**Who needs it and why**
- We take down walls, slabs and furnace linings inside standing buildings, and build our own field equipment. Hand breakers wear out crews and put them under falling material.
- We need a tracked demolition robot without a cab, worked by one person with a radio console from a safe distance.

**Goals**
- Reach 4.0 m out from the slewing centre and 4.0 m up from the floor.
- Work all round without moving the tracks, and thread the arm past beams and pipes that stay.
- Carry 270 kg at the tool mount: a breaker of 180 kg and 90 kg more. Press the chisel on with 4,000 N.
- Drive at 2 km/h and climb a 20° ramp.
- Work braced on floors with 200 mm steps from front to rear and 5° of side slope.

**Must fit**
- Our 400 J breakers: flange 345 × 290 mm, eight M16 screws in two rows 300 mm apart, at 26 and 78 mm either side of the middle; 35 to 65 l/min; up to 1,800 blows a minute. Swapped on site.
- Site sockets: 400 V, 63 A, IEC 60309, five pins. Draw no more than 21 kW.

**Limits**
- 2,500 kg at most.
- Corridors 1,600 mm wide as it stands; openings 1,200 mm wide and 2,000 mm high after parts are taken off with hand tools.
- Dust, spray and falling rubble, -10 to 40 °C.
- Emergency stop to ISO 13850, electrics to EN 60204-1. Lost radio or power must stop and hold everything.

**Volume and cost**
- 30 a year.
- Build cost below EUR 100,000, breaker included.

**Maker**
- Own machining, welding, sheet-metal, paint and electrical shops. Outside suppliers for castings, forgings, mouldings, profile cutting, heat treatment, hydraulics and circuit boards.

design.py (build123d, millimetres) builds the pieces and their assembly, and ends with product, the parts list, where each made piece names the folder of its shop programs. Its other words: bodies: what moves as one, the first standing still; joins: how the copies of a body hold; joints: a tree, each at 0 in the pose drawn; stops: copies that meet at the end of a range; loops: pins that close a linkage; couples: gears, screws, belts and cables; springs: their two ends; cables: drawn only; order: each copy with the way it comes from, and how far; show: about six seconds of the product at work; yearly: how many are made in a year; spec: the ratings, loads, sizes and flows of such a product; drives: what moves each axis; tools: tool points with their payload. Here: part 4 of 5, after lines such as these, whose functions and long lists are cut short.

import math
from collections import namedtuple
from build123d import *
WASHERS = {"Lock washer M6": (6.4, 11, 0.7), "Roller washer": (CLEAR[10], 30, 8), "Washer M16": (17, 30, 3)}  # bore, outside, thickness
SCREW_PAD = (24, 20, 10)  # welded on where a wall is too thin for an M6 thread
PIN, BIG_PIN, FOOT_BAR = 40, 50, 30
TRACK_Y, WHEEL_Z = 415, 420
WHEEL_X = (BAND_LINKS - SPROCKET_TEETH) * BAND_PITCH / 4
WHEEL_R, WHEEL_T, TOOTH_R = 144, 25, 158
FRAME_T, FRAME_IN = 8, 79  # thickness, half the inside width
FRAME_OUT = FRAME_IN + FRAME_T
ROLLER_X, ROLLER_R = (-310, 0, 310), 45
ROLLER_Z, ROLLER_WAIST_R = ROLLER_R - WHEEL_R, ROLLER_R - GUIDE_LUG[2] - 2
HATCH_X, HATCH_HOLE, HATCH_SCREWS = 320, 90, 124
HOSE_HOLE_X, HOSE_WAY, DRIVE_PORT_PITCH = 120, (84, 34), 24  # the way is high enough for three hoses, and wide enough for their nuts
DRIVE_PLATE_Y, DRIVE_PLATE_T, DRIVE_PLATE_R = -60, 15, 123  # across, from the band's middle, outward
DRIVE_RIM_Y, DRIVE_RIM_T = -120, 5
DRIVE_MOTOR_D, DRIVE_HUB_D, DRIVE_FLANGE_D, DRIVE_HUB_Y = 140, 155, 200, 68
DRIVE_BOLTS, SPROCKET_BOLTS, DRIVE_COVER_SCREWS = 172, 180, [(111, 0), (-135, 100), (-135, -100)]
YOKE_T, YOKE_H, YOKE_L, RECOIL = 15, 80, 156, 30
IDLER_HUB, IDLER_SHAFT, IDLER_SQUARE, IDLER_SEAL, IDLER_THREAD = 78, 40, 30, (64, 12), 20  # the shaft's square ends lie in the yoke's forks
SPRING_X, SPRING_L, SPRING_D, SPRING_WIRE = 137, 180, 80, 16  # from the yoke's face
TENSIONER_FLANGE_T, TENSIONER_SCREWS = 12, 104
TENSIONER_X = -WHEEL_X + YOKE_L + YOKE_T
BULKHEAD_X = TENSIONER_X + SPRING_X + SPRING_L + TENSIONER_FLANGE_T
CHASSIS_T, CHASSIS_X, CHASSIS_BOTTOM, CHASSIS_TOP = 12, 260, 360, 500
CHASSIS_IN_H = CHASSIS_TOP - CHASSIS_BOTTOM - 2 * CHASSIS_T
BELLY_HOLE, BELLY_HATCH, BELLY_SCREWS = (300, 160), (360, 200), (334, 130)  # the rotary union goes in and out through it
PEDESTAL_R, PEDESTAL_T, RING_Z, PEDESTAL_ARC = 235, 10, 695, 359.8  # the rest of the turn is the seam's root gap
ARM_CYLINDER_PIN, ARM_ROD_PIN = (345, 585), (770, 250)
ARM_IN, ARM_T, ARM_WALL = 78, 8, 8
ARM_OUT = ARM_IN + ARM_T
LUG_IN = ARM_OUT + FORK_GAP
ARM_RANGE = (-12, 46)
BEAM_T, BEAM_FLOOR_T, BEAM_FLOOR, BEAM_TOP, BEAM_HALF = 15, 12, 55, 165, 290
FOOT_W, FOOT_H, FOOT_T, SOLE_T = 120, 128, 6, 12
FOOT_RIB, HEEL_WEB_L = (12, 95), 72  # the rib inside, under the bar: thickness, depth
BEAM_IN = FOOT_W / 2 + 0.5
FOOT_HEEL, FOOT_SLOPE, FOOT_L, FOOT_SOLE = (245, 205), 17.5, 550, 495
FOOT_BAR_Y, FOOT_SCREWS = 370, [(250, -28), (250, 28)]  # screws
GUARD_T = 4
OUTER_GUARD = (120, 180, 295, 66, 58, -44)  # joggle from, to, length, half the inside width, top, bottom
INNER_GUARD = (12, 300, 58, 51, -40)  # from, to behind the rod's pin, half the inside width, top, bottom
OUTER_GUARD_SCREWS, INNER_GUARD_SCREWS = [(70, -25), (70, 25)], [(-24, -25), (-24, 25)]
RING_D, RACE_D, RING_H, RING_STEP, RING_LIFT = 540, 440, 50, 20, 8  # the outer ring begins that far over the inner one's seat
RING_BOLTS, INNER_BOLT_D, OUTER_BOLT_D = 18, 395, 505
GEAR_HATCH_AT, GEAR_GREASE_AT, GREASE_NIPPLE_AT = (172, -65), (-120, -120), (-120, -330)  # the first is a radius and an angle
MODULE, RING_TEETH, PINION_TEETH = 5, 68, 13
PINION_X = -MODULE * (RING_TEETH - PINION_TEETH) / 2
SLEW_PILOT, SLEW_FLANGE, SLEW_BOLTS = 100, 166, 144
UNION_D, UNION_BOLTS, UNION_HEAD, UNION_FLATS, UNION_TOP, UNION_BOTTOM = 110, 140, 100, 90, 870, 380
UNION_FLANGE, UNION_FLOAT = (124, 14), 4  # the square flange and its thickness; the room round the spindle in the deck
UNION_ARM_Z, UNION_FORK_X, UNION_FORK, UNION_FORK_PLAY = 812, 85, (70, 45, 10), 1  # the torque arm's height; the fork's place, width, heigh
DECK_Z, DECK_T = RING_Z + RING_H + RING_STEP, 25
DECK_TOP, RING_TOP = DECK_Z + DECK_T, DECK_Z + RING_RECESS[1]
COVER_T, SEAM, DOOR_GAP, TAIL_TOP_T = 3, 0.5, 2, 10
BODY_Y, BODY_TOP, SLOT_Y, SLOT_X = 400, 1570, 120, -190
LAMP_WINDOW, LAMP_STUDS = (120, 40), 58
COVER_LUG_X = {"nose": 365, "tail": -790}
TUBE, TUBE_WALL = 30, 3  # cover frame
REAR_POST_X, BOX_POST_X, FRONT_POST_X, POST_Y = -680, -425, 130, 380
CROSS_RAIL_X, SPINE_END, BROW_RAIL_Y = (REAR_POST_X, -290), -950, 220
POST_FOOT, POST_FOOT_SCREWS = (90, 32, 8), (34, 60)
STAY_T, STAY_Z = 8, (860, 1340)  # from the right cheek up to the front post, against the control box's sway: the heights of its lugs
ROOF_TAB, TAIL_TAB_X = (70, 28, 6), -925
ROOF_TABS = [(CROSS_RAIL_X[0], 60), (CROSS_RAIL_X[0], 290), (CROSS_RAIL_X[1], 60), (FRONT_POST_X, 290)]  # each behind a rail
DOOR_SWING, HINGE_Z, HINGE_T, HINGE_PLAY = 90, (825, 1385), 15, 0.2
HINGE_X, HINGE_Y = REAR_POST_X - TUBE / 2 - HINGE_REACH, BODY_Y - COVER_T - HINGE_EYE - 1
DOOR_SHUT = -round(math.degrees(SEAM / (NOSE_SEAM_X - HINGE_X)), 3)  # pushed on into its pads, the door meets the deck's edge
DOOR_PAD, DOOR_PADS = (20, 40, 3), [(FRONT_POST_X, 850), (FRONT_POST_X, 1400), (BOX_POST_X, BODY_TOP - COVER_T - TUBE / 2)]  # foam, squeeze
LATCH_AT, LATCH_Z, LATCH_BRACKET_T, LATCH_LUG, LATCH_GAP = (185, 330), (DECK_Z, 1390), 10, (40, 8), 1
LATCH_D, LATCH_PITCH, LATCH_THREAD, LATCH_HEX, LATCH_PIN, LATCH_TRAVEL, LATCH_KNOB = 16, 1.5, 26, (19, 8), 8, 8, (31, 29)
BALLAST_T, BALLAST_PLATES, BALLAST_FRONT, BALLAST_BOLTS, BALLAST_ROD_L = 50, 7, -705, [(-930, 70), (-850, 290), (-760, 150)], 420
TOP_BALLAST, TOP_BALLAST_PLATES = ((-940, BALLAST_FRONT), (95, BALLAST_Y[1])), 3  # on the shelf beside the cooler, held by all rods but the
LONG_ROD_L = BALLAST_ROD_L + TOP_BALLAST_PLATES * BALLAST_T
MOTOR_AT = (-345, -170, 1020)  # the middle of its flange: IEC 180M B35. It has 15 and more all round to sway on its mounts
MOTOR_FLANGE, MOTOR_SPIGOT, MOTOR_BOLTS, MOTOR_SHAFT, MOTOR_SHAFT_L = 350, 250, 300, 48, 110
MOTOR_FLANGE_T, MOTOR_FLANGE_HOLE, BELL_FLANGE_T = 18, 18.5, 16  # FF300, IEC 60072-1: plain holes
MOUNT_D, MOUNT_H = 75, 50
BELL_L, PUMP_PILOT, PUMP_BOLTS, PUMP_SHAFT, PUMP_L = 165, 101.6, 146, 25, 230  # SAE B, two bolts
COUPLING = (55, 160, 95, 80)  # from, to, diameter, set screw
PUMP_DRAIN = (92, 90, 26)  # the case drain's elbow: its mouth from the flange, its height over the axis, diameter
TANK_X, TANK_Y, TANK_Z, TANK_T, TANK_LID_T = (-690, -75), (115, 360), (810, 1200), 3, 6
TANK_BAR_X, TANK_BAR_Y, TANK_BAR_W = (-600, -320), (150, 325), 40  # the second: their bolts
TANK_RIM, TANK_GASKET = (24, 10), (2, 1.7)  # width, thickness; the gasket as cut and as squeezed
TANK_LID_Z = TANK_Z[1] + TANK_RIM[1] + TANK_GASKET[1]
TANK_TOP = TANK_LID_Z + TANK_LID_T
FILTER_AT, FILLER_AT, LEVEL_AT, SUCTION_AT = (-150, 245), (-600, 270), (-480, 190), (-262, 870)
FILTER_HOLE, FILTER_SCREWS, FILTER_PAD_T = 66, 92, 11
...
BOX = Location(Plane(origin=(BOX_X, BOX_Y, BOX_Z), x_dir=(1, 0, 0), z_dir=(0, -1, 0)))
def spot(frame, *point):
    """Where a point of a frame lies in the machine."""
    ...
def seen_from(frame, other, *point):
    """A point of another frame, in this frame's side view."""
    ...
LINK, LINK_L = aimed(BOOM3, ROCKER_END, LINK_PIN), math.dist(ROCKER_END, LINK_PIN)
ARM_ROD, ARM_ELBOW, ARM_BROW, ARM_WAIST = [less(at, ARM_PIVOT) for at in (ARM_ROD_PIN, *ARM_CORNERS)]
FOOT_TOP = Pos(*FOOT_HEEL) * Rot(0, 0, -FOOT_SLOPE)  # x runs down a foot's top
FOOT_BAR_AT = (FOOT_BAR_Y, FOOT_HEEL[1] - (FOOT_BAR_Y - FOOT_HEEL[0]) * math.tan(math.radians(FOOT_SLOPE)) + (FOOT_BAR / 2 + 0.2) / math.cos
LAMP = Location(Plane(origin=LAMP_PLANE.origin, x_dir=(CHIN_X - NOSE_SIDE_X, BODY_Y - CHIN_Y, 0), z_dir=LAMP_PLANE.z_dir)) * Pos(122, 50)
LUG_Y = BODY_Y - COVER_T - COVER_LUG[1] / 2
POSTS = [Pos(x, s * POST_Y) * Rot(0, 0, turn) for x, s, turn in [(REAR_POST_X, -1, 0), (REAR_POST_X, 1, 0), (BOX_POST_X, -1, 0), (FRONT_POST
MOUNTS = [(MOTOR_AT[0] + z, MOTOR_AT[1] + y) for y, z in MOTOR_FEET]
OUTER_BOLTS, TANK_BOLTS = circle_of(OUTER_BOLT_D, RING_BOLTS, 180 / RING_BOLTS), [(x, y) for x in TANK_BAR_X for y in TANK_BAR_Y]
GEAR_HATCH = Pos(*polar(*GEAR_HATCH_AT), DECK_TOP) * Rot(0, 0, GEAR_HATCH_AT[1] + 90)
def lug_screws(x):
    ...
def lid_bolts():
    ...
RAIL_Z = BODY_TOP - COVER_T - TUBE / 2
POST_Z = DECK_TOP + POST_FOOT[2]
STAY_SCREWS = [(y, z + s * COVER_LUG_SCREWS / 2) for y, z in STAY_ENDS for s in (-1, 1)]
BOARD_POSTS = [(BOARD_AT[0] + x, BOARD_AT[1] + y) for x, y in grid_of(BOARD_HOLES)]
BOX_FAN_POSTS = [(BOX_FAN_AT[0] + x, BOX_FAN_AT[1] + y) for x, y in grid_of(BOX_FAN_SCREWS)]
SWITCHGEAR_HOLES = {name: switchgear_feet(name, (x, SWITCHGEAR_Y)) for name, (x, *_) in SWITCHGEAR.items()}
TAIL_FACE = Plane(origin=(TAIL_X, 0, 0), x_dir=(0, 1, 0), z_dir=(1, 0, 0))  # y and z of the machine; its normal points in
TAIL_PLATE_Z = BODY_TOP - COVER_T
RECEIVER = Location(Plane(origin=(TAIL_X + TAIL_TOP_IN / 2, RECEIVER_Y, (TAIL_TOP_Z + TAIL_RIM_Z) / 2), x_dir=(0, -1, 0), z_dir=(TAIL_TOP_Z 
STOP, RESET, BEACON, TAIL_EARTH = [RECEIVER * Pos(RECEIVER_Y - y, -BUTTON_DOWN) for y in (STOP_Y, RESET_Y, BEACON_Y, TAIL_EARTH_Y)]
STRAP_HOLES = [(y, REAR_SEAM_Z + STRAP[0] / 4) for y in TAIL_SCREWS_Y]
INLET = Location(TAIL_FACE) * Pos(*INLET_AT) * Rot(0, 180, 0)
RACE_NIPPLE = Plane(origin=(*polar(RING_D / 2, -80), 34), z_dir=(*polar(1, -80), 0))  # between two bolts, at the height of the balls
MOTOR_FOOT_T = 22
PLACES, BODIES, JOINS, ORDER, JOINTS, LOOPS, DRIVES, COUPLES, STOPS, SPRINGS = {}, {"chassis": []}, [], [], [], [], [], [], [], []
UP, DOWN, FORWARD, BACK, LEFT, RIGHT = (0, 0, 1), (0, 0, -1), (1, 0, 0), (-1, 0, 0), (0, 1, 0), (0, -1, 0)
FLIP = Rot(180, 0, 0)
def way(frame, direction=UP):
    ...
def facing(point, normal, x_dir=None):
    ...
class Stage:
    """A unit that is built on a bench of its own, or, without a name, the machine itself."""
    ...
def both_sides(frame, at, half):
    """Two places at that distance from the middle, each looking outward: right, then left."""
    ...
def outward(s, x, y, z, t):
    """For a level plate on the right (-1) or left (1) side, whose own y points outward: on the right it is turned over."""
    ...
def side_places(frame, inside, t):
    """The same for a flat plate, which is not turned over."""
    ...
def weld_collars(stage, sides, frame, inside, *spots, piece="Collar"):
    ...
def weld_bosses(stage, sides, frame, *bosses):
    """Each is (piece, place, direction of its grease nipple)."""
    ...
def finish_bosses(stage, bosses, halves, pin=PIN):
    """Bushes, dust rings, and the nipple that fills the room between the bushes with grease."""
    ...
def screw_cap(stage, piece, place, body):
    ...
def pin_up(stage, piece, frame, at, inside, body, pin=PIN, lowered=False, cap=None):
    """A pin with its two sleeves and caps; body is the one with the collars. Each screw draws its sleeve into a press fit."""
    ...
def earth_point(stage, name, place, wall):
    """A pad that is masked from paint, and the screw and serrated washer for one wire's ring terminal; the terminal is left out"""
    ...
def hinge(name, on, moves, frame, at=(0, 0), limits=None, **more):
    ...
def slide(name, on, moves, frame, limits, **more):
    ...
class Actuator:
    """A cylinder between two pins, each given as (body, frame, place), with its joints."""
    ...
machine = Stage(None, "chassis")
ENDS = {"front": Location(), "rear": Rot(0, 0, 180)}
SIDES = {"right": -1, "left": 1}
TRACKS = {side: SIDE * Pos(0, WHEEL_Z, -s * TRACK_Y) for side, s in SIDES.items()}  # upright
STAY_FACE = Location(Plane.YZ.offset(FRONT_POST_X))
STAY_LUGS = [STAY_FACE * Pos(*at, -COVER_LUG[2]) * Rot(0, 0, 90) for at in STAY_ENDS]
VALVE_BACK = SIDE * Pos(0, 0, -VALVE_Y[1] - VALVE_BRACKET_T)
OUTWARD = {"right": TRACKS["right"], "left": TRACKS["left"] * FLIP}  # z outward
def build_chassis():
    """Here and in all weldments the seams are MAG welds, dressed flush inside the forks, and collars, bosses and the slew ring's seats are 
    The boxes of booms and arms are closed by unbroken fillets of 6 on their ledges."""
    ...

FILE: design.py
def build_stabilizer(name, end):
    def on_top(frame, height):
        return frame * Pos(0, height + GUARD_T) * Rot(-90, 0, 0)

    arm, beam, body = end * ARM, end * BEAM, f"{name} arm"
    unit = Stage(f"{name} stabilizer", body)
    places = side_places(arm, ARM_IN, ARM_T)
    left = unit.put("Arm side", places[1])
    walls = [unit.put(piece, arm, way(arm), weld=[left]) for piece in ("Arm belly", "Arm top", "Arm shield")]
    right = unit.put("Arm side", places[0], weld=walls)
    bosses = weld_bosses(unit, [right, left, *walls[:2]], arm, ("Arm boss", (0, 0), 20))
    weld_collars(unit, [right, left], arm, ARM_IN, ARM_ROD, piece="Arm collar")
    places = side_places(beam, BEAM_IN, BEAM_T)
    back = unit.put("Beam plate", places[1], weld=[right, left, *walls[:2]])
    floor = unit.put("Beam floor", beam * Location(Plane.XZ.offset(-BEAM_FLOOR)), weld=[back])
    roof = unit.put("Beam roof", beam, weld=[back])
    unit.put("Beam plate", places[0], weld=[floor, roof])
    finish_bosses(unit, bosses, [ARM_OUT], BIG_PIN)
    for k, foot in enumerate((beam, beam * Rot(0, 180, 0))):
        shoe = Stage(f"{name} foot {k + 1}", body)
        shell = shoe.put("Foot shell", foot)
        shoe.put("Foot rib", foot * FOOT_TOP * Pos(seen_from(FOOT_TOP, Location(), *FOOT_BAR_AT)[0] + FOOT_RIB[0] / 2, 0) * Location(Plane.ZY), way(foot * FOOT_TOP, (0, -1, 0)), 200, weld=[shell])
        sole = shoe.put("Foot sole", foot, way(foot, (0, -1, 0)), weld=[shell])
        heel = shoe.put("Foot heel", foot * FOOT_TOP * Location(Plane.ZY), weld=[shell])
        for place, come in zip(side_places(foot, FOOT_W / 2 - FOOT_T, FOOT_T), (UP, DOWN)):
            shoe.put("Heel web", place, way(foot, come), 20, weld=[shell, sole, heel])
        shoe.put("Foot tip", foot * FOOT_TOP * Pos(FOOT_L, 0) * Rot(0, 90, 0), weld=[shell])
        unit.fit(shoe, way(foot, (0, 1, 0)), 250)
        unit.screws("Bolt M12x25", foot * Location(Plane.XZ.offset(BEAM_FLOOR_T - BEAM_FLOOR)), FOOT_SCREWS)
        unit.put("Foot bar", foot * Pos(*FOOT_BAR_AT), travel=2 * (BEAM_IN + BEAM_T) + 10)
        for place in both_sides(foot, FOOT_BAR_AT, BEAM_IN + BEAM_T):
            screw_cap(unit, "Foot bar cap", place, body)
    machine.fit(unit, way(end, FORWARD))
    pin_up(machine, "Arm pivot pin", arm, (0, 0), LUG_IN, "chassis", BIG_PIN, lowered=True)
    hinge(f"{name} stabilizer", "chassis", body, arm, limits=ARM_RANGE)
    ram = Actuator("Stabilizer cylinder", f"{name} cylinder", ("chassis", end * SIDE, ARM_CYLINDER_PIN), (body, arm, ARM_ROD))
    ram.put(machine, way(end, (-0.28, 0, 0.96)), 300)
    ram.drive(f"{name} stabilizer", arm, 17)  # at full reach with the rated load it lifts the machine with 170 bar, and with 200 where the feet scrub on rough concrete
    pin_up(machine, "Lug pin", ram.frame, (0, 0), LUG_IN, "chassis")
    pin_up(machine, "Long pin", ram.tip, (0, 0), ARM_IN, body, cap="Arm pin cap")
    machine.put("Inner guard", ram.tip, way(ram.tip, (0, 1, 0)), body=ram.rod)
    machine.screws("Button screw M6x12", on_top(ram.tip, INNER_GUARD[3]), INNER_GUARD_SCREWS, ram.rod)
    guard = Stage(f"{name} guard", ram.barrel)
    top = guard.put("Outer guard top", on_top(ram.frame, OUTER_GUARD[4] - GUARD_T))
    for hand in SIDES:
        guard.put(f"{hand.title()} outer guard side", ram.frame, way(ram.frame, (0, -1, 0)), weld=[top])
    machine.fit(guard, way(ram.frame, FORWARD), 40)
    machine.round_corner(way(ram.frame, (40, 0, 0)), way(ram.frame, (0, 200, 0)))
    machine.screws("Button screw M6x12", on_top(ram.frame, OUTER_GUARD[4]), OUTER_GUARD_SCREWS, ram.barrel)
    return ram


def build_track(side):
    def across(x):
        return out * Pos(x, 0) * Rot(0, 90, 0)

    up, out, outward = TRACKS[side], OUTWARD[side], (0, SIDES[side], 0)
    hub, yoke = out * Pos(-WHEEL_X, 0), f"{side} yoke"
    unit = Stage(f"{side} tensioner", yoke)
    plate = unit.put("Yoke plate", across(TENSIONER_X - YOKE_T))
    for place in side_places(hub, ROCKER_IN, YOKE_T):
        unit.put("Yoke arm", place, BACK, weld=[plate])
    tensioner = out * Pos(TENSIONER_X, 0) * Rot(90, 0, 0)
    cylinder, seat, spring = unit.unit([("Tensioner cylinder", tensioner, yoke), ("Tensioner seat", tensioner, "chassis"), ("Recoil spring", across(TENSIONER_X + SPRING_X), "chassis")], FORWARD)
    unit.screws("Screw M10x25", across(TENSIONER_X + TENSIONER_FLANGE_T), circle_of(TENSIONER_SCREWS, 2))
    idler, _ = unit.unit([("Idler", hub, f"{side} idler"), ("Idler axle", hub, yoke)], BACK)
    unit.screws("Screw M8x45", hub * Location(Plane.ZY.offset(IDLER_SQUARE / 2)), [(s * (ROCKER_IN + YOKE_T / 2), 0) for s in (-1, 1)], deep=30)
    machine.fit(unit, BACK, 700)
    machine.screws("Screw M10x25", across(BULKHEAD_X + CHASSIS_T), circle_of(TENSIONER_SCREWS, 2))
    slide(f"{side} recoil", "chassis", yoke, hub, (0, RECOIL))
    hinge(f"{side} idler", yoke, f"{side} idler", up, (-WHEEL_X, 0))
    STOPS.extend({"joint": f"{side} recoil", "at": end, "between": [cylinder, seat]} for end in (0, RECOIL))
    SPRINGS.append({"copy": spring, "from": ["chassis", spot(across(TENSIONER_X + SPRING_X + SPRING_L), 0, 0)], "to": [yoke, spot(across(TENSIONER_X + SPRING_X), 0, 0)]})
    hatch = out * Pos(-HATCH_X, 0, -FRAME_OUT) * FLIP * Rot(0, 0, 90)
    machine.put("Valve hatch", hatch, travel=20)
    machine.screws("Bolt M8x12", hatch * Pos(0, 0, GUARD_T), circle_of(HATCH_SCREWS, 2))
    for k, x in enumerate(ROLLER_X):
        name, axle = f"{side} roller {k + 1}", up * Pos(x, ROLLER_Z)
        machine.unit([("Roller", axle, name), ("Roller axle", axle, "chassis")], DOWN, 120)
        for place in both_sides(axle, (0, 0), FRAME_OUT):
            machine.washed("Bolt M10x30", "Roller washer", place, [(0, 0)])
        hinge(name, "chassis", name, axle)
    centre, body = out * Pos(WHEEL_X, 0), f"{side} sprocket"
    drive = machine.unit([("Travel motor", centre, "chassis"), ("Travel hub", centre, body)], outward)
    machine.screws("Screw M12x30", centre * Pos(0, 0, DRIVE_PLATE_Y) * FLIP, circle_of(DRIVE_BOLTS, 8, 22.5), deep=DRIVE_PLATE_Y - DRIVE_RIM_Y)
    sprocket = machine.put("Sprocket", up * Pos(WHEEL_X, 0, -WHEEL_T / 2), outward, body=body)
    machine.screws("Screw M10x40", centre * Pos(0, 0, WHEEL_T / 2), circle_of(SPROCKET_BOLTS, 8), body)
    cover = centre * Pos(0, 0, DRIVE_RIM_Y) * FLIP
    machine.unit([("Cover standoff", centre * Pos(0, 0, DRIVE_PLATE_Y) * FLIP * Pos(*at), None) for at in DRIVE_COVER_SCREWS], way(cover), 90)
    machine.put("Drive cover", cover, travel=20)
    machine.screws("Button screw M8x16", cover * Pos(0, 0, DRIVE_RIM_T), DRIVE_COVER_SCREWS)
    band = machine.place("Track band", up)
    machine.steps.append({"put": [band], "in_place": "wound"})  # endless: it is levered over the wheels with the grease let out
    hinge(f"{side} track", "chassis", body, up, (WHEEL_X, 0))
    COUPLES.append({"follows": f"{side} idler", "drive": f"{side} track", "between": [idler, sprocket], "belt": band})
    DRIVES.append({"joint": f"{side} track", "by": drive, "rated": 1000, "peak": 1400, "speed": 235, "brake": True})  # 11 cm3 x 37, 17 l/min


def build_turret():
    turret = machine.body = "turret"
    ring, _ = machine.unit([("Slew inner ring", Pos(0, 0, RING_Z), "chassis"), ("Slew outer ring", Pos(0, 0, RING_Z), turret)], UP)
    machine.put("Grease nipple", Pos(0, 0, RING_Z) * Location(RACE_NIPPLE), travel=12)
    machine.washed("Bolt M16x80", "Washer M16", Pos(0, 0, RING_Z + RING_H), circle_of(INNER_BOLT_D, RING_BOLTS), "chassis")  # both rings: class 10.9, hard washers, bare seats
    unit, top = Stage("deck", turret), Pos(0, 0, DECK_TOP)
    deck = unit.put("Deck", Pos(0, 0, DECK_Z))
    cheeks = [unit.put(piece, place, UP, weld=[deck]) for piece, place in zip(("Cheek", "Long cheek"), side_places(SIDE, CHEEK_IN, CHEEK_T))]
    weld_collars(unit, cheeks, SIDE, CHEEK_IN, BOOM_FOOT, piece="Big collar")
    weld_collars(unit, cheeks, SIDE, CHEEK_IN, LIFT_CYLINDER_PIN)
    unit.put("Union fork", top * Location(Plane.YZ.offset(UNION_FORK_X)), UP, weld=[deck])
    unit.put("Stay lug", STAY_LUGS[0], RIGHT, 40, weld=cheeks[:1])
    bracket = unit.put("Valve bracket", VALVE_BACK, UP, weld=[deck])
    for x in VALVE_GUSSET_X:
        unit.put("Valve gusset", top * Pos(x, VALVE_Y[1] + VALVE_BRACKET_T) * Location(Plane.YZ), LEFT, weld=[deck, bracket])
    earth_point(unit, "deck", top * Pos(*DECK_EARTH), deck)
    for at, turn in ((GEAR_GREASE_AT, -90), (GREASE_NIPPLE_AT, 90)):  # the teeth are greased from a nipple under the deck's edge
        unit.put("Grease line end", top * Pos(*at) * Rot(0, 0, turn), travel=15)
    machine.fit(unit, UP)
    for at in OUTER_BOLTS:  # in under the deck, beside the ring
        place, out = Pos(*at, RING_Z + RING_LIFT) * FLIP, Vector(*at).normalized()
        machine.put("Washer M16", place)
        machine.round_corner((0, 0, -5), tuple(out * 600))
        machine.put("Screw M16x90", place * Pos(0, 0, WASHERS["Washer M16"][2]))
        machine.round_corner((0, 0, -92), tuple(out * 30), (0, 0, 62), tuple(out * 600))
    machine.put("Grease nipple", Pos(*GREASE_NIPPLE_AT, DECK_Z) * FLIP, travel=12)
    machine.put("Gear hatch", GEAR_HATCH, travel=20)
    machine.screws("Bolt M8x12", GEAR_HATCH * Pos(0, 0, GUARD_T), circle_of(HATCH_SCREWS, 2))
    machine.unit([("Union housing", Location(), "chassis"), ("Union spindle", Location(), turret)], DOWN, 560)  # through the belly, as it is changed in service
    machine.screws("Screw M10x25", Pos(0, 0, CHASSIS_TOP - CHASSIS_T - UNION_FLANGE[1]) * FLIP, circle_of(UNION_BOLTS, 4, 45), "chassis", deep=CHASSIS_IN_H)
    machine.put("Torque arm", Pos(0, 0, UNION_ARM_Z) * Location(Plane.YZ.offset(UNION_FLATS / 2)), travel=80)
    hatch = Pos(0, 0, CHASSIS_BOTTOM) * FLIP
    machine.put("Belly hatch", hatch, travel=20, body="chassis")
    machine.screws("Bolt M8x16", hatch * Pos(0, 0, DRIVE_RIM_T), grid_of(BELLY_SCREWS), "chassis")
    drive = machine.unit([("Slew drive", top * Pos(PINION_X, 0), turret), ("Slew pinion", top * Pos(PINION_X, 0), "slew pinion")], UP)
    machine.screws("Screw M12x35", top * Pos(PINION_X, 0, 16), circle_of(SLEW_BOLTS, 4, 45))
    hinge("slew", "chassis", turret, Pos(0, 0, RING_Z + RING_H / 2))
    hinge("slew pinion", turret, "slew pinion", top, (PINION_X, 0))
    COUPLES.append({"follows": "slew pinion", "drive": "slew", "ratio": -RING_TEETH / PINION_TEETH, "between": [drive[1], ring]})
    DRIVES.append({"joint": "slew", "by": drive, "rated": 3200, "peak": 4400, "speed": 14.4, "brake": True})  # 80 cm3 x 3.5 x 5.2


def build_boom():
    """Returns the four cylinders."""
    lift = Actuator("Boom one cylinder", "boom one cylinder", ("turret", SIDE, LIFT_CYLINDER_PIN), ("boom one", BOOM1, HORN))
    reach = Actuator("Boom two cylinder", "boom two cylinder", ("boom one", BOOM1, TOE), ("boom two", BOOM2, BOOM2_ROD_PIN))
    fold = Actuator("Boom three cylinder", "boom three cylinder", ("boom two", BOOM2, BOOM2_CYLINDER_PIN), ("boom three", BOOM3, HEEL))
    tilt = Actuator("Tilt cylinder", "tilt cylinder", ("boom three", BOOM3, TILT_CYLINDER_PIN), ("rocker", BOOM3, ROCKER_ROD_PIN))

    def box(name, frame, sides, places):
        unit = Stage(name, name)
        left = unit.put(sides[1], places[1])
        walls = [unit.put(f"{name.capitalize()} {wall}", frame, weld=[left]) for wall in ("back", "front" if name == "boom one" else "belly")]
        return unit, [unit.put(sides[0], places[0], weld=walls), left]

    unit, sides = box("boom one", BOOM1, ["Boom one side"] * 2, side_places(BOOM1, BOOM1_IN, BOOM1_T))
    bosses = weld_bosses(unit, sides, BOOM1, ("Boom one boss", (0, 0), -85), ("Boom one boss", KNEE, 20))
    weld_collars(unit, sides, BOOM1, BOOM1_IN, HORN, TOE)
    finish_bosses(unit, bosses, [BOOM1_OUT] * 2, BIG_PIN)
    lift.put(machine, way(lift.frame, FORWARD), 200)
    pin_up(machine, "Long pin", lift.frame, (0, 0), CHEEK_IN, "turret")
    machine.fit(unit, FORWARD)
    pin_up(machine, "Foot pivot pin", BOOM1, (0, 0), CHEEK_IN, "turret", BIG_PIN)
    pin_up(machine, "Middle pin", lift.tip, (0, 0), BOOM1_IN, "boom one")

    unit, sides = box("boom two", BOOM2, ["Right boom two side", "Left boom two side"], [BOOM2] * 2)
    weld_collars(unit, sides, BOOM2, CHEEK_IN, (0, 0), piece="Big collar")
    weld_collars(unit, sides, BOOM2, BOOM_IN, BOOM2_ROD_PIN, BOOM2_CYLINDER_PIN)
    weld_collars(unit, sides, BOOM2, ROCKER_IN, (BOOM2_L, 0))
    strap = BOOM2 * Pos(BOOM2_STRAP[0], 0)
    for k, (place, come) in enumerate(zip(side_places(strap, BOOM_IN + BOOM2_T, BOOM2_STRAP[3]), (RIGHT, LEFT))):
        unit.put("Boom two strap", place, come, 20)
        unit.unit([("Button screw M8x16", both_sides(strap, (0, v), BOOM_IN + BOOM2_T + BOOM2_STRAP[3])[k], None) for v in STRAP_SCREWS], come, 25)
    machine.fit(unit, way(BOOM2, FORWARD))
    pin_up(machine, "Foot pivot pin", BOOM2, (0, 0), CHEEK_IN, "boom two", BIG_PIN)
    reach.put(machine, way(reach.frame, (0, -1, 0)))
    pin_up(machine, "Middle pin", reach.frame, (0, 0), BOOM1_IN, "boom one")
    pin_up(machine, "Short pin", reach.tip, (0, 0), BOOM_IN, "boom two")

    unit, sides = box("boom three", BOOM3, ["Boom three side", "Boom three ported side"], side_places(BOOM3, BOOM_IN, BOOM_T))
    bosses = weld_bosses(unit, sides, BOOM3, ("Short boss", (0, 0), -100), ("Short boss", ROCKER_PIVOT, 85), ("Long boss", (BOOM3_L, 0), -20))
    weld_collars(unit, sides, BOOM3, BOOM_IN, HEEL, TILT_CYLINDER_PIN)
    unit.put("Coupling plate", COUPLINGS * Pos(0, COUPLING_W + BOOM_OUT, -COUPLING_PLATE[2]), LEFT, 20, weld=sides[1:])
    finish_bosses(unit, bosses, [BOOM_OUT, BOOM_OUT, BOOM1_OUT])
    for place in (COUPLINGS * Pos(s * COUPLING_PITCH / 2, 0) for s in (-1, 1)):
        unit.put("Quick coupling", place, travel=40)
        unit.put("Bulkhead nut", place * Pos(0, 0, -COUPLING_PLATE[2]) * FLIP, travel=30)
    machine.fit(unit, way(BOOM3, FORWARD))
    pin_up(machine, "Middle pin", BOOM3, (0, 0), ROCKER_IN, "boom two")
    fold.put(machine, way(fold.frame, (0, -1, 0)))
    pin_up(machine, "Short pin", fold.frame, (0, 0), BOOM_IN, "boom two")
    pin_up(machine, "Short pin", fold.tip, (0, 0), BOOM_IN, "boom three")

    tilt.put(machine, way(tilt.frame, (0, 1, 0)))
    pin_up(machine, "Short pin", tilt.frame, (0, 0), BOOM_IN, "boom three")
    guard = Stage("tilt guard", tilt.barrel)
    top = guard.put("Tilt guard top", tilt.frame)
    for hand, come in zip(SIDES, (RIGHT, LEFT)):
        guard.put(f"{hand.title()} tilt guard side", tilt.frame, come, weld=[top])
    machine.fit(guard, FORWARD)
    machine.round_corner(way(tilt.frame, (40, 0, 0)), way(tilt.frame, (0, 200, 0)))
    for place in both_sides(tilt.frame, (TILT_GUARD_SCREW, 0), TILT_GUARD[3] + GUARD_T):
        machine.screws("Button screw M8x12", place, [(0, 0)], tilt.barrel)
    for k, (place, come) in enumerate(zip(side_places(BOOM3, ROCKER_IN, ROCKER_T), (RIGHT, LEFT))):
        unit = Stage(f"rocker {k + 1}", "rocker")
        plate = unit.put("Rocker", place)
        for at in (ROCKER_PIVOT, ROCKER_ROD_PIN, ROCKER_END):
            unit.put("Collar", both_sides(BOOM3, at, ROCKER_IN)[k], travel=40, weld=[plate])
        machine.fit(unit, come, 100)
    for at in (ROCKER_PIVOT, ROCKER_ROD_PIN):
        pin_up(machine, "Middle pin", BOOM3, at, ROCKER_IN, "rocker")
    unit = Stage("link", "link")
    places = side_places(LINK, LINK_IN, LINK_T)
    left = unit.put("Link plate", places[1])
    bosses = weld_bosses(unit, [left], LINK, ("Short boss", (0, 0), 120), ("Long boss", (LINK_L, 0), 120))
    unit.put("Link plate", places[0], weld=[tube for tube, _ in bosses])
    finish_bosses(unit, bosses, [BOOM_OUT, BOOM1_OUT])
    machine.fit(unit, way(LINK, FORWARD), 200)
    pin_up(machine, "Middle pin", BOOM3, ROCKER_END, ROCKER_IN, "rocker")

    hinge("boom one", "turret", "boom one", BOOM1, limits=BOOM1_RANGE)
    hinge("boom two", "boom one", "boom two", BOOM2, limits=BOOM2_RANGE)
    hinge("boom three", "boom two", "boom three", BOOM3, limits=BOOM3_RANGE)
    hinge("tool tilt", "boom three", "tool", TOOL, limits=TOOL_RANGE)
    hinge("rocker", "boom three", "rocker", BOOM3, ROCKER_PIVOT)
    hinge("link", "rocker", "link", BOOM3, ROCKER_END)
    LOOPS.append({"between": ["link", "tool"], "at": spot(TOOL, *TOOL_LINK_PIN), "axis": way(TOOL)})
    # With the rated load in its worst pose, each needs 135, 150, 80 and 140 bar of the 180.
    lift.drive("boom one", BOOM1, 20, pulls=True)
    reach.drive("boom two", BOOM2, 20)
    fold.drive("boom three", BOOM3, 30)
    tilt.drive("tool tilt", BOOM3 * Pos(*ROCKER_PIVOT), 45, pulls=True, gearing=seen_from(LINK, TOOL, 0, 0)[1] / seen_from(LINK, BOOM3, *ROCKER_PIVOT)[1])
    return lift, reach, fold, tilt


def build_tool():
    unit, along_tool = Stage("tool", "tool"), BREAKER * Location(Plane.YZ)
    plate = unit.put("Bracket plate", along_tool * Pos(0, 0, -BRACKET_PLATE_T))
    sides = [unit.put("Bracket side", place, way(TOOL, BACK), weld=[plate]) for place in side_places(TOOL, BRACKET_IN, BRACKET_T)]
    weld_collars(unit, sides, TOOL, CHEEK_IN, (0, 0), TOOL_LINK_PIN, piece="Tool collar")
    machine.fit(unit, way(along_tool))
    for at in ((0, 0), TOOL_LINK_PIN):
        pin_up(machine, "Long pin", TOOL, at, CHEEK_IN, "tool")
    for hand, s in SIDES.items():
        for piece, spots in (("hook", HOOK_SCREWS), ("keeper", KEEPER_SCREWS)):
            machine.put(f"{hand.title()} {piece}", TOOL * Pos(0, 0, -s * BRACKET_OUT), (0, s, 0), 30, "tool")
            machine.unit([("Sunk screw M8x25", both_sides(TOOL, at, BRACKET_OUT + KEEPER_T)[s > 0], "tool") for at in spots], (0, s, 0), 30)
    parts = machine.unit([("Breaker body", BREAKER, "tool"), ("Breaker liner", BREAKER, "tool"), ("Breaker piston", BREAKER, "piston"), ("Tool bush", along_tool, "tool"),
                          ("Retainer bar", BREAKER * Pos(RETAINER_X, CHISEL_D / 2 + 5), "tool"), ("Chisel", BREAKER, "chisel")], way(along_tool))
    machine.screws("Screw M16x45", along_tool * Pos(0, 0, BREAKER_FLANGE_T - BREAKER_SINK[1]), BREAKER_BOLTS, "tool")  # from the breaker's side, so that it comes off by itself
    slide("blow", "tool", "piston", BREAKER * Pos(LINER[1] - 60, 0), (-PISTON_STROKE, 0))
    slide("chisel", "tool", "chisel", BREAKER * Pos(TOOL_BUSH[0], 0), (0, CHISEL_FLOAT), holds_by="load")
    STOPS.append({"joint": "chisel", "at": CHISEL_FLOAT, "between": [parts[5], parts[4]]})
    DRIVES.append({"joint": "blow", "by": parts[1:3], "rated": 7000, "peak": 9000, "speed": 8000})  # 400 J over the stroke; the breaker's own distributor reverses it, not the controller


def build_power_unit():
    top = Pos(0, 0, DECK_TOP)
    for k in range(BALLAST_PLATES):
        machine.put("Ballast plate", top * Pos(0, 0, k * BALLAST_T))
    machine.put("Cooler shelf", Pos(0, 0, SHELF_Z))
    for k in range(TOP_BALLAST_PLATES):
        machine.put("Top ballast plate", Pos(0, 0, SHELF_Z + SHELF_T + k * BALLAST_T))
    for piece, length, spots, seat in (("Ballast rod", BALLAST_ROD_L, BALLAST_BOLTS[:1], SHELF_Z + SHELF_T),
                                       ("Long ballast rod", LONG_ROD_L, BALLAST_BOLTS[1:], SHELF_Z + SHELF_T + TOP_BALLAST_PLATES * BALLAST_T)):
        machine.unit([(piece, Pos(*at, DECK_Z + length), None) for at in spots], UP, length + 10)
        machine.unit([("Lock nut M20", Pos(*at, seat), None) for at in spots], UP, 40)
    machine.put("Horn", Pos(*HOOTER_AT, SHELF_Z) * FLIP, travel=20)
    cooler = machine.put("Oil cooler", Pos(COOLER_X, COOLER_Y, SHELF_Z + SHELF_T))
    machine.put("Cooler seal", facing((COOLER_X - COOLER[0] / 2, *OUTLET_AT), BACK, LEFT), travel=20, glue=[cooler])  # self-adhesive
    machine.screws("Bolt M8x25", Pos(0, 0, SHELF_Z) * Rot(0, 180, 0), [(-x, y) for x, y in COOLER_SCREWS])
    for at in MOUNTS:
        machine.put("Motor mount", top * Pos(*at), travel=40)

    unit, ahead, pump = Stage("power unit", "turret"), way(MOTOR), MOTOR * Pos(0, 0, BELL_L)
    motor = unit.unit([("Motor housing", MOTOR, None), ("Motor rotor", MOTOR, "pump shaft"), ("Motor cowl", MOTOR, None)], ahead)
    unit.put("Coupling", MOTOR, body="pump shaft")
    across = MOTOR * Location(Plane.YZ)
    unit.screws("Set screw M8x12", across, [(0, COUPLING[3], MOTOR_SHAFT / 2 + 12)], "pump shaft", deep=12)
    unit.put("Bell housing", MOTOR, travel=200)
    unit.screws("Screw M16x55", MOTOR * Pos(0, 0, BELL_FLANGE_T), circle_of(MOTOR_BOLTS, 4, 45))
    for at in circle_of(MOTOR_BOLTS, 4, 45):
        unit.put("Lock nut M16", MOTOR * Pos(*at, -MOTOR_FLANGE_T) * FLIP)
        unit.round_corner(way(MOTOR, (0, 0, -25)), way(MOTOR, (*at, 0)))
    unit.unit([("Pump", pump, None), ("Pump shaft", pump, "pump shaft")], ahead, 100)
    unit.screws("Bolt M12x35", pump * Pos(0, 0, 16), circle_of(PUMP_BOLTS, 2))
    machine.fit(unit, UP, 500)
    for s, row in zip(SIDES.values(), (MOUNTS[:2], MOUNTS[2:])):
        machine.screws("Bolt M12x35", top * Pos(0, 0, MOUNT_H + MOTOR_FOOT_T), row)
        machine.round_corner((0, 0, 36), (0, s * 30, 0), (100, s * 50, 0), (0, 0, 500))
    hinge("pump", "turret", "pump shaft", MOTOR)
    DRIVES.append({"joint": "pump", "by": motor[:2], "rated": 120, "peak": 300, "speed": 8800})  # 18.5 kW at 1470 rpm

    unit, lid = Stage("tank", "turret"), Pos(0, 0, TANK_TOP)
    shell = unit.put("Tank shell", Location())
    inner = unit.put("Tank inner side", SIDE * Pos(0, 0, -TANK_Y[0] - TANK_T), RIGHT, weld=[shell])
    unit.put("Tank baffle", Location(Plane.YZ.offset(FILTER_AT[0] - 60)), UP, 450, weld=[shell, inner])
    outer = unit.put("Tank outer side", SIDE * Pos(0, 0, -TANK_Y[1]), LEFT, weld=[shell])
    unit.put("Tank rim", Pos(0, 0, TANK_Z[1]), weld=[shell, inner, outer])
    suction, return_filter = SIDE * Pos(*SUCTION_AT, -TANK_Y[0]), lid * Pos(*FILTER_AT)
    unit.put("Suction pad", suction, weld=[inner])
    for x in TANK_BAR_X:
        unit.put("Tank bar", top * Pos(x, sum(TANK_BAR_Y) / 2), DOWN, weld=[shell])
    cover = Stage("tank lid", "turret")
    roof = cover.put("Tank lid", Pos(0, 0, TANK_LID_Z))
    cover.put("Filter pad", return_filter, weld=[roof])
    ports = [("Breather", lid * Pos(*FILLER_AT), roof), ("Level sensor", lid * Pos(*LEVEL_AT), roof), ("Pump drain fitting", SIDE * Pos(*PUMP_DRAIN_AT, -TANK_Y[0]), inner),
             ("Drain fitting", facing((TANK_X[1], *MOTOR_DRAIN_AT), FORWARD), shell), ("Drain plug", Pos(*DRAIN_PLUG_AT, TANK_Z[0]) * FLIP, shell)]
    for _, place, wall in ports:
        (cover if wall == roof else unit).put("Tank boss", place, travel=20, weld=[wall])
    unit.put("Tank gasket", Pos(0, 0, TANK_Z[1] + TANK_RIM[1]), travel=20)  # the tank is first pickled, flushed and oiled, and painted on its outside only
    unit.fit(cover, UP, 40)
    unit.screws("Bolt M6x16", lid, lid_bolts())
    unit.put("Return filter", return_filter * Pos(0, 0, FILTER_PAD_T), travel=250)
    unit.screws("Screw M8x20", return_filter * Pos(0, 0, FILTER_PAD_T + 10), circle_of(FILTER_SCREWS, 2, 90))
    for piece, place, _ in ports:
        unit.put(piece, place * Pos(0, 0, TANK_BOSS[1]), travel=220)
    machine.fit(unit, UP, 500)
    machine.screws("Bolt M10x40", Pos(0, 0, DECK_Z) * Rot(0, 180, 0), [(-x, y) for x, y in TANK_BOLTS])
    machine.put("Suction hose end", suction * Pos(0, 0, SUCTION_PAD[2]), travel=40)
    machine.screws("Screw M10x25", suction * Pos(0, 0, SUCTION_PAD[2] + SUCTION_END[0]), grid_of(SUCTION_SCREWS))
    machine.round_corner((0, -80, 0), (0, 0, 500))

    machine.put("Valve block", Location(), travel=400)
    machine.screws("Screw M8x20", VALVE_BACK * Rot(0, 180, 0), [(-x, z) for x, z in VALVE_SCREWS])

def build_electrics():
    """The control box is welded between the frame's right posts; all that it holds comes out through its lid. Returns the rear posts, which the doors hang on."""
    case, inside, panel = Stage("control box", "turret"), BOX * Pos(0, 0, BOX_T), BOX * Pos(0, 0, PANEL_TOP)
    box = case.put("Control box", BOX)
    ends = [case.put("Control box end", BOX * Location(Plane.YZ.offset(x)), come, weld=[box]) for x, come in ((-BOX_L / 2, BACK), (BOX_L / 2 - BOX_T, FORWARD))]
    for at in PANEL_SCREWS:
        case.put("Screw pad", inside * Pos(*at), travel=200, weld=[box])
    for at in LID_SCREWS:
        case.put("Screw pad", BOX * Pos(*at, BOX_D + LID_GAP - SCREW_PAD[2]), way(BOX, (0, math.copysign(1, at[1]), 0)), 20, weld=[box])
    for name, at in BOX_EARTHS.items():
        earth_point(case, name, inside * Pos(*at), box)
    earth_point(case, "box", BOX * facing((BOX_T - BOX_L / 2, *END_EARTH), FORWARD), ends[0])

    unit = Stage("cover frame", "turret")
    spine = unit.put("Spine", facing((CROSS_RAIL_X[0] + TUBE / 2, 0, RAIL_Z), FORWARD, UP), UP)
    rails = {x: unit.put("Cross rail", facing((x, TUBE / 2 - POST_Y, RAIL_Z), LEFT, FORWARD), come, weld=[spine]) for x, come in zip(CROSS_RAIL_X, (BACK, FORWARD))}
    tail = unit.put("Tail spine", facing((CROSS_RAIL_X[0] - TUBE / 2, 0, RAIL_Z), BACK, UP), weld=[rails[CROSS_RAIL_X[0]]])
    side_rails, posts = {}, {}
    for s in SIDES.values():
        side_rails[s] = unit.put("Side rail", facing((REAR_POST_X - TUBE / 2, s * POST_Y, RAIL_Z), FORWARD, UP), (0, s, 0), weld=[*rails.values()])
        brow = unit.put("Brow rail", facing((FRONT_POST_X, s * BROW_RAIL_Y, RAIL_Z), (0, s, 0), FORWARD), FORWARD, weld=[side_rails[s]])
        for x, y in ROOF_TABS:
            unit.put("Screw pad", facing((x - TUBE / 2, s * y, RAIL_Z), BACK, LEFT), travel=20, weld=[rails.get(x, brow)])
        unit.put("Screw pad", facing((TAIL_TAB_X, s * TUBE / 2, RAIL_Z), (0, s, 0), FORWARD), travel=20, weld=[tail])
    for post in POSTS:
        x, s = round(post.position.X), round(post.position.Y / POST_Y)
        posts[x, s] = unit.put("Post", post * Pos(0, 0, POST_Z), DOWN, weld=[side_rails[s]])
        unit.put("Post foot", post * Pos(0, 0, DECK_TOP), DOWN, weld=[posts[x, s]])
    for s in SIDES.values():
        for z in HINGE_Z:
            unit.put("Post lug", outward(s, HINGE_X, HINGE_Y, z - HINGE_T, HINGE_T), BACK, 40, weld=[posts[REAR_POST_X, s]])
        unit.put("Latch bracket", outward(s, *LATCH_AT, LATCH_Z[1], LATCH_BRACKET_T), FORWARD, 40, weld=[posts[FRONT_POST_X, s]])
    unit.put("Stay lug", STAY_LUGS[1], LEFT, 40, weld=[posts[FRONT_POST_X, -1]])
    earth_point(unit, "post", facing((FRONT_POST_X, TUBE / 2 - POST_Y, POST_EARTH_Z), LEFT, UP), posts[FRONT_POST_X, -1])
    unit.fit(case, RIGHT)
    JOINS.extend([end, posts[x, -1], "weld"] for end, x in zip(ends, (BOX_POST_X, FRONT_POST_X)))
    for *at, kind in GLANDS.values():
        unit.put(kind, BOX * Pos(*at) * FLIP, travel=30)
        unit.put(f"Gland nut M{GLAND_KINDS[kind][0]}", inside * Pos(*at))
        unit.round_corner(way(BOX, (0, 0, 40)), way(BOX, (0, 45, 0)), way(BOX, (0, 0, BOX_D)))
    for s in SIDES.values():
        for x, z in DOOR_PADS:
            unit.put("Door pad", facing((x, s * (POST_Y + TUBE / 2), z), (0, s, 0), FORWARD if z < RAIL_Z else UP), travel=10, glue=[posts[x, s] if z < RAIL_Z else side_rails[s]])
    machine.fit(unit, UP, 900)
    for post in POSTS:
        machine.screws("Screw M8x25", post * Pos(0, 0, POST_Z), [(x, 0) for x in POST_FOOT_SCREWS])
        machine.round_corner((0, 0, 30), (0, math.copysign(100, post.position.Y), 0))
    machine.put("Stay", STAY_FACE)
    machine.round_corner((150, 0, 0), (0, -400, 0))
    machine.screws("Screw M8x20", STAY_FACE * Pos(0, 0, STAY_T), STAY_SCREWS)
    machine.round_corner((150, 0, 0), (0, -400, 0))

    unit = Stage("switchgear", "turret")
    unit.put("Mounting panel", panel * Pos(0, 0, -PANEL_T))
    for name, (x, *_) in SWITCHGEAR.items():
        unit.put(name, panel * Pos(x, SWITCHGEAR_Y))
        unit.screws("Screw M4x10", panel * Pos(0, 0, SWITCHGEAR_FOOT[1]), SWITCHGEAR_HOLES[name], deep=130)
    unit.unit([("Board standoff", panel * Pos(*at), None) for at in BOARD_POSTS], RIGHT, 20)
    unit.put("Controller board", panel * Pos(*BOARD_AT, BOARD_LIFT))
    unit.screws("Screw M3x6", panel * Pos(0, 0, BOARD_LIFT + BOARD_T), BOARD_POSTS)
    unit.unit([("Fan standoff", panel * Pos(*at), None) for at in BOX_FAN_POSTS], RIGHT, 20)
    unit.put("Box fan", panel * Pos(*BOX_FAN_AT, BOX_FAN_LIFT))
    unit.screws("Screw M4x35", panel * Pos(0, 0, BOX_FAN_LIFT + BOX_FAN[1]), BOX_FAN_POSTS)
    machine.fit(unit, RIGHT, 220)
    machine.screws("Screw M6x12", panel, PANEL_SCREWS, deep=BOX_D)

    unit, lid = Stage("lid", "turret"), BOX * Pos(0, 0, BOX_D + LID_GAP)
    plate = unit.put("Control box lid", lid)
    earth_point(unit, "lid", lid * Pos(*LID_EARTH) * FLIP, plate)
    unit.put("Lid gasket", lid * FLIP, travel=10, glue=[plate])  # self-adhesive
    machine.fit(unit, RIGHT, 40)
    machine.screws("Button screw M6x12", lid * Pos(0, 0, BOX_T), LID_SCREWS)
    return {hand: posts[REAR_POST_X, s] for hand, s in SIDES.items()}


def build_door(hand, post):
    """Both plungers are drawn back and turned to rest; then the door swings out until the heels of its lugs meet the post. Its pins are greased."""
    s, door = SIDES[hand], f"{hand} door"
    unit = Stage(door, door)
    cover = unit.put(f"{hand.title()} cover", Location())
    heels = [unit.put("Door lug", outward(s, HINGE_X, HINGE_Y, z, HINGE_T), (0, -s, 0), 40, weld=[cover]) for z in HINGE_Z]
    catches = [unit.put("Latch lug", outward(s, *LATCH_AT, z + LATCH_THREAD + LATCH_GAP, LATCH_LUG[1]), (0, -s, 0), 40, weld=[cover]) for z in LATCH_Z]
    machine.fit(unit, (0, s, 0))
    for z in HINGE_Z:
        machine.put("Door pin", Pos(HINGE_X, s * HINGE_Y, z), travel=35)
    latches = {f"{hand} {level} latch": Pos(LATCH_AT[0], s * LATCH_AT[1], z) * FLIP for level, z in zip(("lower", "upper"), LATCH_Z)}
    for name, place in latches.items():
        latch = machine.unit([("Latch body", place, None), ("Latch plunger", place, name)], DOWN, 40)
        slide(name, "turret", name, place * Rot(0, -90, 0), (0, LATCH_TRAVEL), holds_by=latch)
    machine.round_corner((0, 0, -45), (0, -s * 240, 0), (0, 0, 400))  # the upper one comes in through the boom's slot
    hinge(door, "turret", door, Pos(HINGE_X, s * HINGE_Y, HINGE_Z[0]) * Rot(90 - 90 * s, 0, 0), limits=(DOOR_SHUT, DOOR_SWING), after=dict.fromkeys(latches, LATCH_TRAVEL), holds_by=[latch[1], catches[-1]])
    STOPS.extend([{"joint": door, "at": DOOR_SHUT, "between": [cover, "Deck-1"]}, {"joint": door, "at": DOOR_SWING, "between": [heels[0], post]}])


def build_covers(door_posts):
    def stand(unit, cover, kind, hands):
        """Lugs are welded in at the foot, and screwed from under the deck."""
        for s in hands:
            unit.put("Cover lug", Pos(COVER_LUG_X[kind], s * LUG_Y, DECK_TOP), (0, -s, 0), 40, weld=[cover])
        return [(-x, s * y) for x, y in lug_screws(COVER_LUG_X[kind]) for s in hands]

    under, tail = Pos(0, 0, DECK_Z) * Rot(0, 180, 0), Location(TAIL_FACE)
    outside = tail * Rot(0, 180, 0)
    for hand, s in SIDES.items():
        unit, tabs = Stage(f"{hand} roof", "turret"), [facing((x - TUBE / 2 - SCREW_PAD[2], s * y, TAIL_PLATE_Z - ROOF_TAB[1] / 2), BACK, RIGHT) for x, y in ROOF_TABS]
        roof = unit.put("Roof", Pos(0, 0, BODY_TOP - COVER_T / 2) * Rot(90 + 90 * s, 0, 0))
        for tab in tabs:
            unit.put("Roof tab", tab, DOWN, 40, weld=[roof])
        machine.fit(unit, UP, 100)
        for tab in tabs:
            machine.screws("Screw M6x12", tab * Pos(0, 0, ROOF_TAB[2]), [(0, ROOF_TAB[1] / 2 - TUBE / 2)])
        build_door(hand, door_posts[hand])

    unit = Stage("lower tail", "turret")
    cover = unit.put("Lower tail", Location())
    unit.put("Tail strap", tail * Pos(0, 0, COVER_T), weld=[cover])
    screws = stand(unit, cover, "tail", SIDES.values())
    machine.fit(unit, BACK)
    machine.screws("Screw M8x35", under, screws)

    unit = Stage("upper tail", "turret")
    cover = unit.put("Upper tail", Location())
    roof = unit.put("Tail top", Pos(0, 0, TAIL_PLATE_Z), weld=[cover])
    tabs = [facing((TAIL_TAB_X, s * (TUBE / 2 + SCREW_PAD[2]), TAIL_PLATE_Z - ROOF_TAB[1] / 2), (0, s, 0), (-s, 0, 0)) for s in SIDES.values()]
    for tab in tabs:
        unit.put("Roof tab", tab, DOWN, 40, weld=[roof])
    earth_point(unit, "tail", TAIL_EARTH * Pos(0, 0, -COVER_T) * FLIP, cover)
    flange = INLET * Pos(0, 0, INLET_FLANGE[2])
    switch = unit.unit([("Mains inlet", INLET, None), ("Main switch", flange * Pos(0, MAIN_SWITCH), "main switch")], BACK, 160)
    hinge("main switch", "turret", "main switch", flange, (0, MAIN_SWITCH), (-120, 0), holds_by=switch)  # on, off, reversed
    unit.screws("Screw M5x20", flange, grid_of(INLET_SCREWS))
    unit.unit([("Lock nut M5", INLET * Pos(*at, -COVER_T) * FLIP, None) for at in grid_of(INLET_SCREWS)], FORWARD, 15)
    for piece, place in (("Stop button", STOP), ("Reset button", RESET), ("Warning light", BEACON)):
        unit.put(piece, place, travel=60)
        unit.put("Stop button nut", place * Pos(0, 0, -COVER_T) * FLIP, travel=60)
    unit.put("Radio receiver", RECEIVER * Pos(0, 0, -COVER_T), way(RECEIVER, DOWN), 50)
    unit.screws("Button screw M6x16", RECEIVER, circle_of(RECEIVER_SCREWS, 2))
    machine.fit(unit, BACK)
    machine.screws("Button screw M6x10", outside, [(-y, z) for y, z in STRAP_HOLES])
    grille = outside * Pos(-OUTLET_AT[0], OUTLET_AT[1])
    machine.put("Grille", grille, travel=20)
    machine.screws("Button screw M6x12", grille * Pos(0, 0, COVER_T), grid_of(GRILLE_SCREWS))
    for tab in tabs:
        machine.screws("Screw M6x12", tab * Pos(0, 0, ROOF_TAB[2]), [(0, ROOF_TAB[1] / 2 - TUBE / 2)])

    for hand, s in SIDES.items():
        unit, lamp = Stage(f"{hand} nose", "turret"), LAMPS[hand] * Pos(0, 0, -COVER_T)
        cover = unit.put(f"{hand.title()} nose", Location())
        screws = stand(unit, cover, "nose", [s])
        for at in circle_of(LAMP_STUDS, 2, 90):
            unit.put("Weld stud", lamp * Pos(*at) * FLIP, travel=20, weld=[cover])
        unit.put("Work lamp", lamp, way(lamp, DOWN), 20)
        unit.unit([("Lock nut M5", lamp * Pos(*at, -3) * FLIP, None) for at in circle_of(LAMP_STUDS, 2, 90)], way(lamp, DOWN), 15)
        machine.fit(unit, FORWARD)
        machine.screws("Screw M8x35", under, screws)


def mirrored(p):
    return (p[0], -p[1], p[2])


LAMPS = {"right": LAMP, "left": facing(mirrored(spot(LAMP, 0, 0)), mirrored(way(LAMP)), mirrored(way(LAMP, BACK)))}

build_chassis()
STABILIZERS = {name: build_stabilizer(name, end) for name, end in ENDS.items()}
for side in SIDES:
    build_track(side)
build_turret()
LIFT, REACH, FOLD, TILT = build_boom()
build_tool()
build_power_unit()
build_covers(build_electrics())


# ---------------------------------------------------------------- Hoses and cables
# Hoses have crimped ends, and wear a guard spiral where they pass a cut edge and a woven sleeve each inside the boom; ends, spirals, sleeves and ties are left out

CABLES = []
ARM_HOSE, HOSE, TOOL_HOSE, PRESSURE_HOSE, RETURN_HOSE, SUCTION_HOSE, SIGNAL_HOSE = 14, 16, 20, 25, 28, 46, 10  # outside diameters
LAY_R = 3.1  # the radius of a bend, in diameters
LEAST_R = {ARM_HOSE: 50, HOSE: 56, TOOL_HOSE: 90, PRESSURE_HOSE: 100, SIGNAL_HOSE: 35}  # but pressure hoses keep theirs: SAE 100R19, 280 bar, DN6 to DN16; thermoplastic DN5
LOOM_Y, LOOM_Z, LOOM_PITCH = -140, 1304, 9  # the thin cables run aft one above the other, behind the control box and beside the boom's slot
UNION_PORT_R, PLUG_TOP = 36, PANEL_TOP + BOARD_LIFT + BOARD_T + 12


def on(body, *corners, frame=Location()):
    return [(body, Vector(spot(frame, *corner))) for corner in corners]


def lay(d, corners, finish="black rubber"):
    """A hose or cable through corners, each on its body, with every corner rounded."""
    ways = [(b - a).normalized() for (_, a), (_, b) in zip(corners, corners[1:])]
    through = [(*corners[0], ways[0])]
    for (body, at), before, after in zip(corners[1:], ways, ways[1:]):
        back = LEAST_R.get(d, LAY_R * d) * math.tan(math.radians(before.get_angle(after)) / 2)
        through += [(body, at - before * back, before), (body, at + after * back, after)] if back > 1 else [(body, at, after)]
    through.append((*corners[-1], ways[-1]))
    CABLES.append({"d": d, "finish": finish, "through": [[body, tuple(at), tuple(heading)] for body, at, heading in through]})


def valve_port(section, row, y=VALVE_Y[0] - 8):
    return (VALVE_X + (section + 0.5) * VALVE_PITCH, y, VALVE_PORT_Z[row])


def rising(section, row, z, lean=0):
    """Out of a port and up, leaning back; the lower port's hose passes outside the upper one's."""
    x, y, height = valve_port(section, row, (120, 136)[row])
    return on("turret", valve_port(section, row), (x, y, height), (x - lean, y, z))


def into(ram, side, lead=80):
    return on(ram.barrel, ram.port(side, lead), ram.port(side))


def lay_turret_hoses():
    pump_x, valve_x, (cooler_in, cooler_out) = MOTOR_AT[0] + BELL_L, VALVE_X - VALVE_END / 2, COOLER_PORT_Z
    pump_y, pump_z, cooler_x, filter_z = MOTOR_AT[1], MOTOR_AT[2], COOLER_X + COOLER[0] / 2, TANK_TOP + FILTER_PAD_T + 38
    x, z = SUCTION_AT
    lay(SUCTION_HOSE, on("turret", (x, TANK_Y[0] - SUCTION_PAD[2] - SUCTION_END[1], z), (x, pump_y, z), (pump_x + 110, pump_y, z)))
    lay(PRESSURE_HOSE, on("turret", (-62, pump_y + 62, pump_z), (-62, 20, pump_z), (valve_x, 130, pump_z), (valve_x, VALVE_Y[0], pump_z)))
    lay(SIGNAL_HOSE, on("turret", (valve_x, pump_y + 30, 1115), (valve_x, 245, 1115), (valve_x, 245, VALVE_Z[1])))  # load sensing
    (x, z), fitting = PUMP_DRAIN_AT, {name: TANK_BOSS[1] + length for name, (*_, length) in DRAIN_FITTINGS.items()}
    lay(TOOL_HOSE, on("turret", (pump_x + PUMP_DRAIN[0], pump_y, z), (x, pump_y, z), (x, TANK_Y[0] - fitting["Pump drain fitting"], z)))  # the pump's case drain, DN12: 0.1 bar at 15 l/min
    x, (y, z) = RIB_HOLE[0], MOTOR_DRAIN_AT
    lay(ARM_HOSE, on("turret", (x, math.sqrt(UNION_HEAD**2 / 4 - x**2), z), (x, y, z), (TANK_X[1] + fitting["Drain fitting"], y, z)))  # the travel motors' case drain
    lay(RETURN_HOSE, on("turret", (valve_x, VALVE_Y[0], 972), (valve_x, 78, 972), (-520, 78, 972), (-720, COOLER_PORT_Y, cooler_in), (cooler_x, COOLER_PORT_Y, cooler_in)))
    lay(RETURN_HOSE, on("turret", (cooler_x, COOLER_PORT_Y, cooler_out), (-520, COOLER_PORT_Y, cooler_out), (-320, FILTER_AT[1], filter_z), (FILTER_AT[0] - 50, FILTER_AT[1], filter_z)))
    (x, near), (_, far) = GEAR_GREASE_AT, GREASE_NIPPLE_AT
    lay(THIN_CABLE, on("turret", (x, far + 22, DECK_TOP + 12), (x, near - 22, DECK_TOP + 12)))  # the slew gear's grease line
    for row, side in enumerate((-1, 1)):
        top = 1175 + 25 * row
        lay(HOSE, rising(4, row, top) + on("turret", (PINION_X, side * 20, top), (PINION_X, side * 20, DECK_TOP + 300)))
        for k, (d, lean) in enumerate([(HOSE, 0), (ARM_HOSE, 0), (ARM_HOSE, 0), (HOSE, 14)]):  # to the rotary union: right track, front and rear stabilizer, left track
            port, top = polar(UNION_PORT_R, (157.5 - 45 * k, 202.5 + 45 * k)[row]), 1005 + 35 * row + 6 * k
            lay(d, rising(k, row, top, lean) + on("turret", (*port, top), (*port, UNION_TOP)))
        lay(HOSE, rising(5, row, 1010) + on("turret", (225 + 35 * row, 150, 1085)) + into(LIFT, -side))


def lay_chassis_hoses():
    r, slot_y, port_y = UNION_D / 2, TRACK_Y - FRAME_IN + 12, TRACK_Y + DRIVE_PLATE_Y - 28
    for s in SIDES.values():
        for d, up in ((HOSE, -DRIVE_PORT_PITCH), (HOSE, DRIVE_PORT_PITCH), (ARM_HOSE, 0)):  # forward, back, case drain
            z, motor_x = WHEEL_Z + up, WHEEL_X - math.sqrt(DRIVE_MOTOR_D**2 / 4 - up**2)
            lay(d, on("chassis", (0, s * r, z), (0, s * 130, z), (110, s * 250, z), (110, s * slot_y, z), (420, s * slot_y, z), (470, s * port_y, z), (motor_x, s * port_y, z)))
        for name, end in ENDS.items():  # the bow inside the chassis is the slack for the cylinder's swing
            y = s * RAM_PORT[1]
            lay(ARM_HOSE, on("chassis", (r - 1.5, y, WHEEL_Z), (90, y, WHEEL_Z), (154, s * 158, 368), (218, y, 426), frame=end) + into(STABILIZERS[name], s, 230))


def lay_boom_hoses():
    """Through the cheek's window into boom one, round the back of each knee's boss, and on inside the sections. They slide there, and
    their waves in boom one and in the heel of boom three pay out the length that the joints take up as the boom folds.
    The two for cylinder two stand in a bow inside the foot of boom one, which pays out as that leans forward.
    The tool's hoses end in quick couplings on boom three; two of 880 go on from there. Their ends are bent 45 degrees outward, so that
    they stand in a slack loop beside the linkage through the whole tilt, where the ports are 740 apart at the most."""

    def to_boom_one(section, row, w):
        return on("turret", valve_port(section, row), valve_port(section, row, -w))

    def to_boom_two(section, row, w, mouth, more=0):
        """more: the corners of a stiffer hose lie further out."""
        waves = [(105 + 5 * more, 85), (-58 - more, 300), (84 + more, 505), (-48 - more / 2, 680), (-25 - more / 2, 825)]
        return to_boom_one(section, row, w) + on("boom one", *[(*at, w) for at in waves], frame=BOOM1) + on("boom two", (BOOM2_BOX[0] - 10, *mouth), frame=BOOM2)

    def to_boom_three(section, row, w, inner, more=0):
        return to_boom_two(section, row, w, (10, inner), more) + on("boom two", (BOOM2_L - 128, -6, inner), frame=BOOM2) + on("boom three", (5, 88 + more / 2, inner), frame=BOOM3)

    (mouth, out, _), (lead, bow, turn) = BREAKER_PORT, TOOL_LOOP
    left, back = polar(bow, turn)
    for row, side in enumerate((-1, 1)):
        lay(HOSE, to_boom_one(9, row, -44) + on("turret", (365, 54, 985 + 80 * row)) + on("boom one", (510 - 10 * row, 50, 845 - 15 * row)) + into(REACH, side, 50 + 20 * row))
        lay(HOSE, to_boom_two(8, row, -34 + 16 * row, (-18, -34 + 16 * row)) + on("boom two", (400, -14, side * RAM_PORT[1]), (555, -14, side * RAM_PORT[1]), frame=BOOM2) + into(FOLD, side, 45))
        inner, v, (_, length, stud) = -14 + 21 * row, side * COUPLING_PITCH / 2, QUICK_COUPLING
        lay(TOOL_HOSE, to_boom_three(7, row, 20 * row, inner, 10) + on("boom three", (155, -150, inner), (300, 12 + side * 10, inner), frame=BOOM3)
            + on("boom three", (-v, 0, -85), (-v, 0, -stud), frame=COUPLINGS))
        loop = on("rocker", (-v - back, left, length + lead + bow), frame=COUPLINGS) + on("rocker", (mouth - lead - bow, v + back, out - left), frame=BREAKER)  # free, and swings much as the rocker does
        lay(TOOL_HOSE, on("boom three", (-v, 0, length), (-v, 0, length + lead), frame=COUPLINGS) + loop + on("tool", (mouth - lead, v, out), (mouth, v, out), frame=BREAKER))
        inner = 25 + 16 * row
        lay(HOSE, to_boom_three(6, row, 38 + 16 * row, inner) + on("boom three", (130, -135, inner), frame=BOOM3) + into(TILT, -side, 240))


def gland(name, z=0):
    return (*GLANDS[name][:2], z)


def terminal(name, end, across=0, out=0):
    """On a device's upper or lower shoulder."""
    x, _, height, depth = SWITCHGEAR[name]
    return (x + across, SWITCHGEAR_Y + end * (height * 0.39 + out), PANEL_TOP + depth * 0.7)


def plug(name):
    return (BOARD_AT[0] + BOARD_PLUGS[name][0], BOARD_AT[1] + BOARD_PLUGS[name][1], PLUG_TOP)
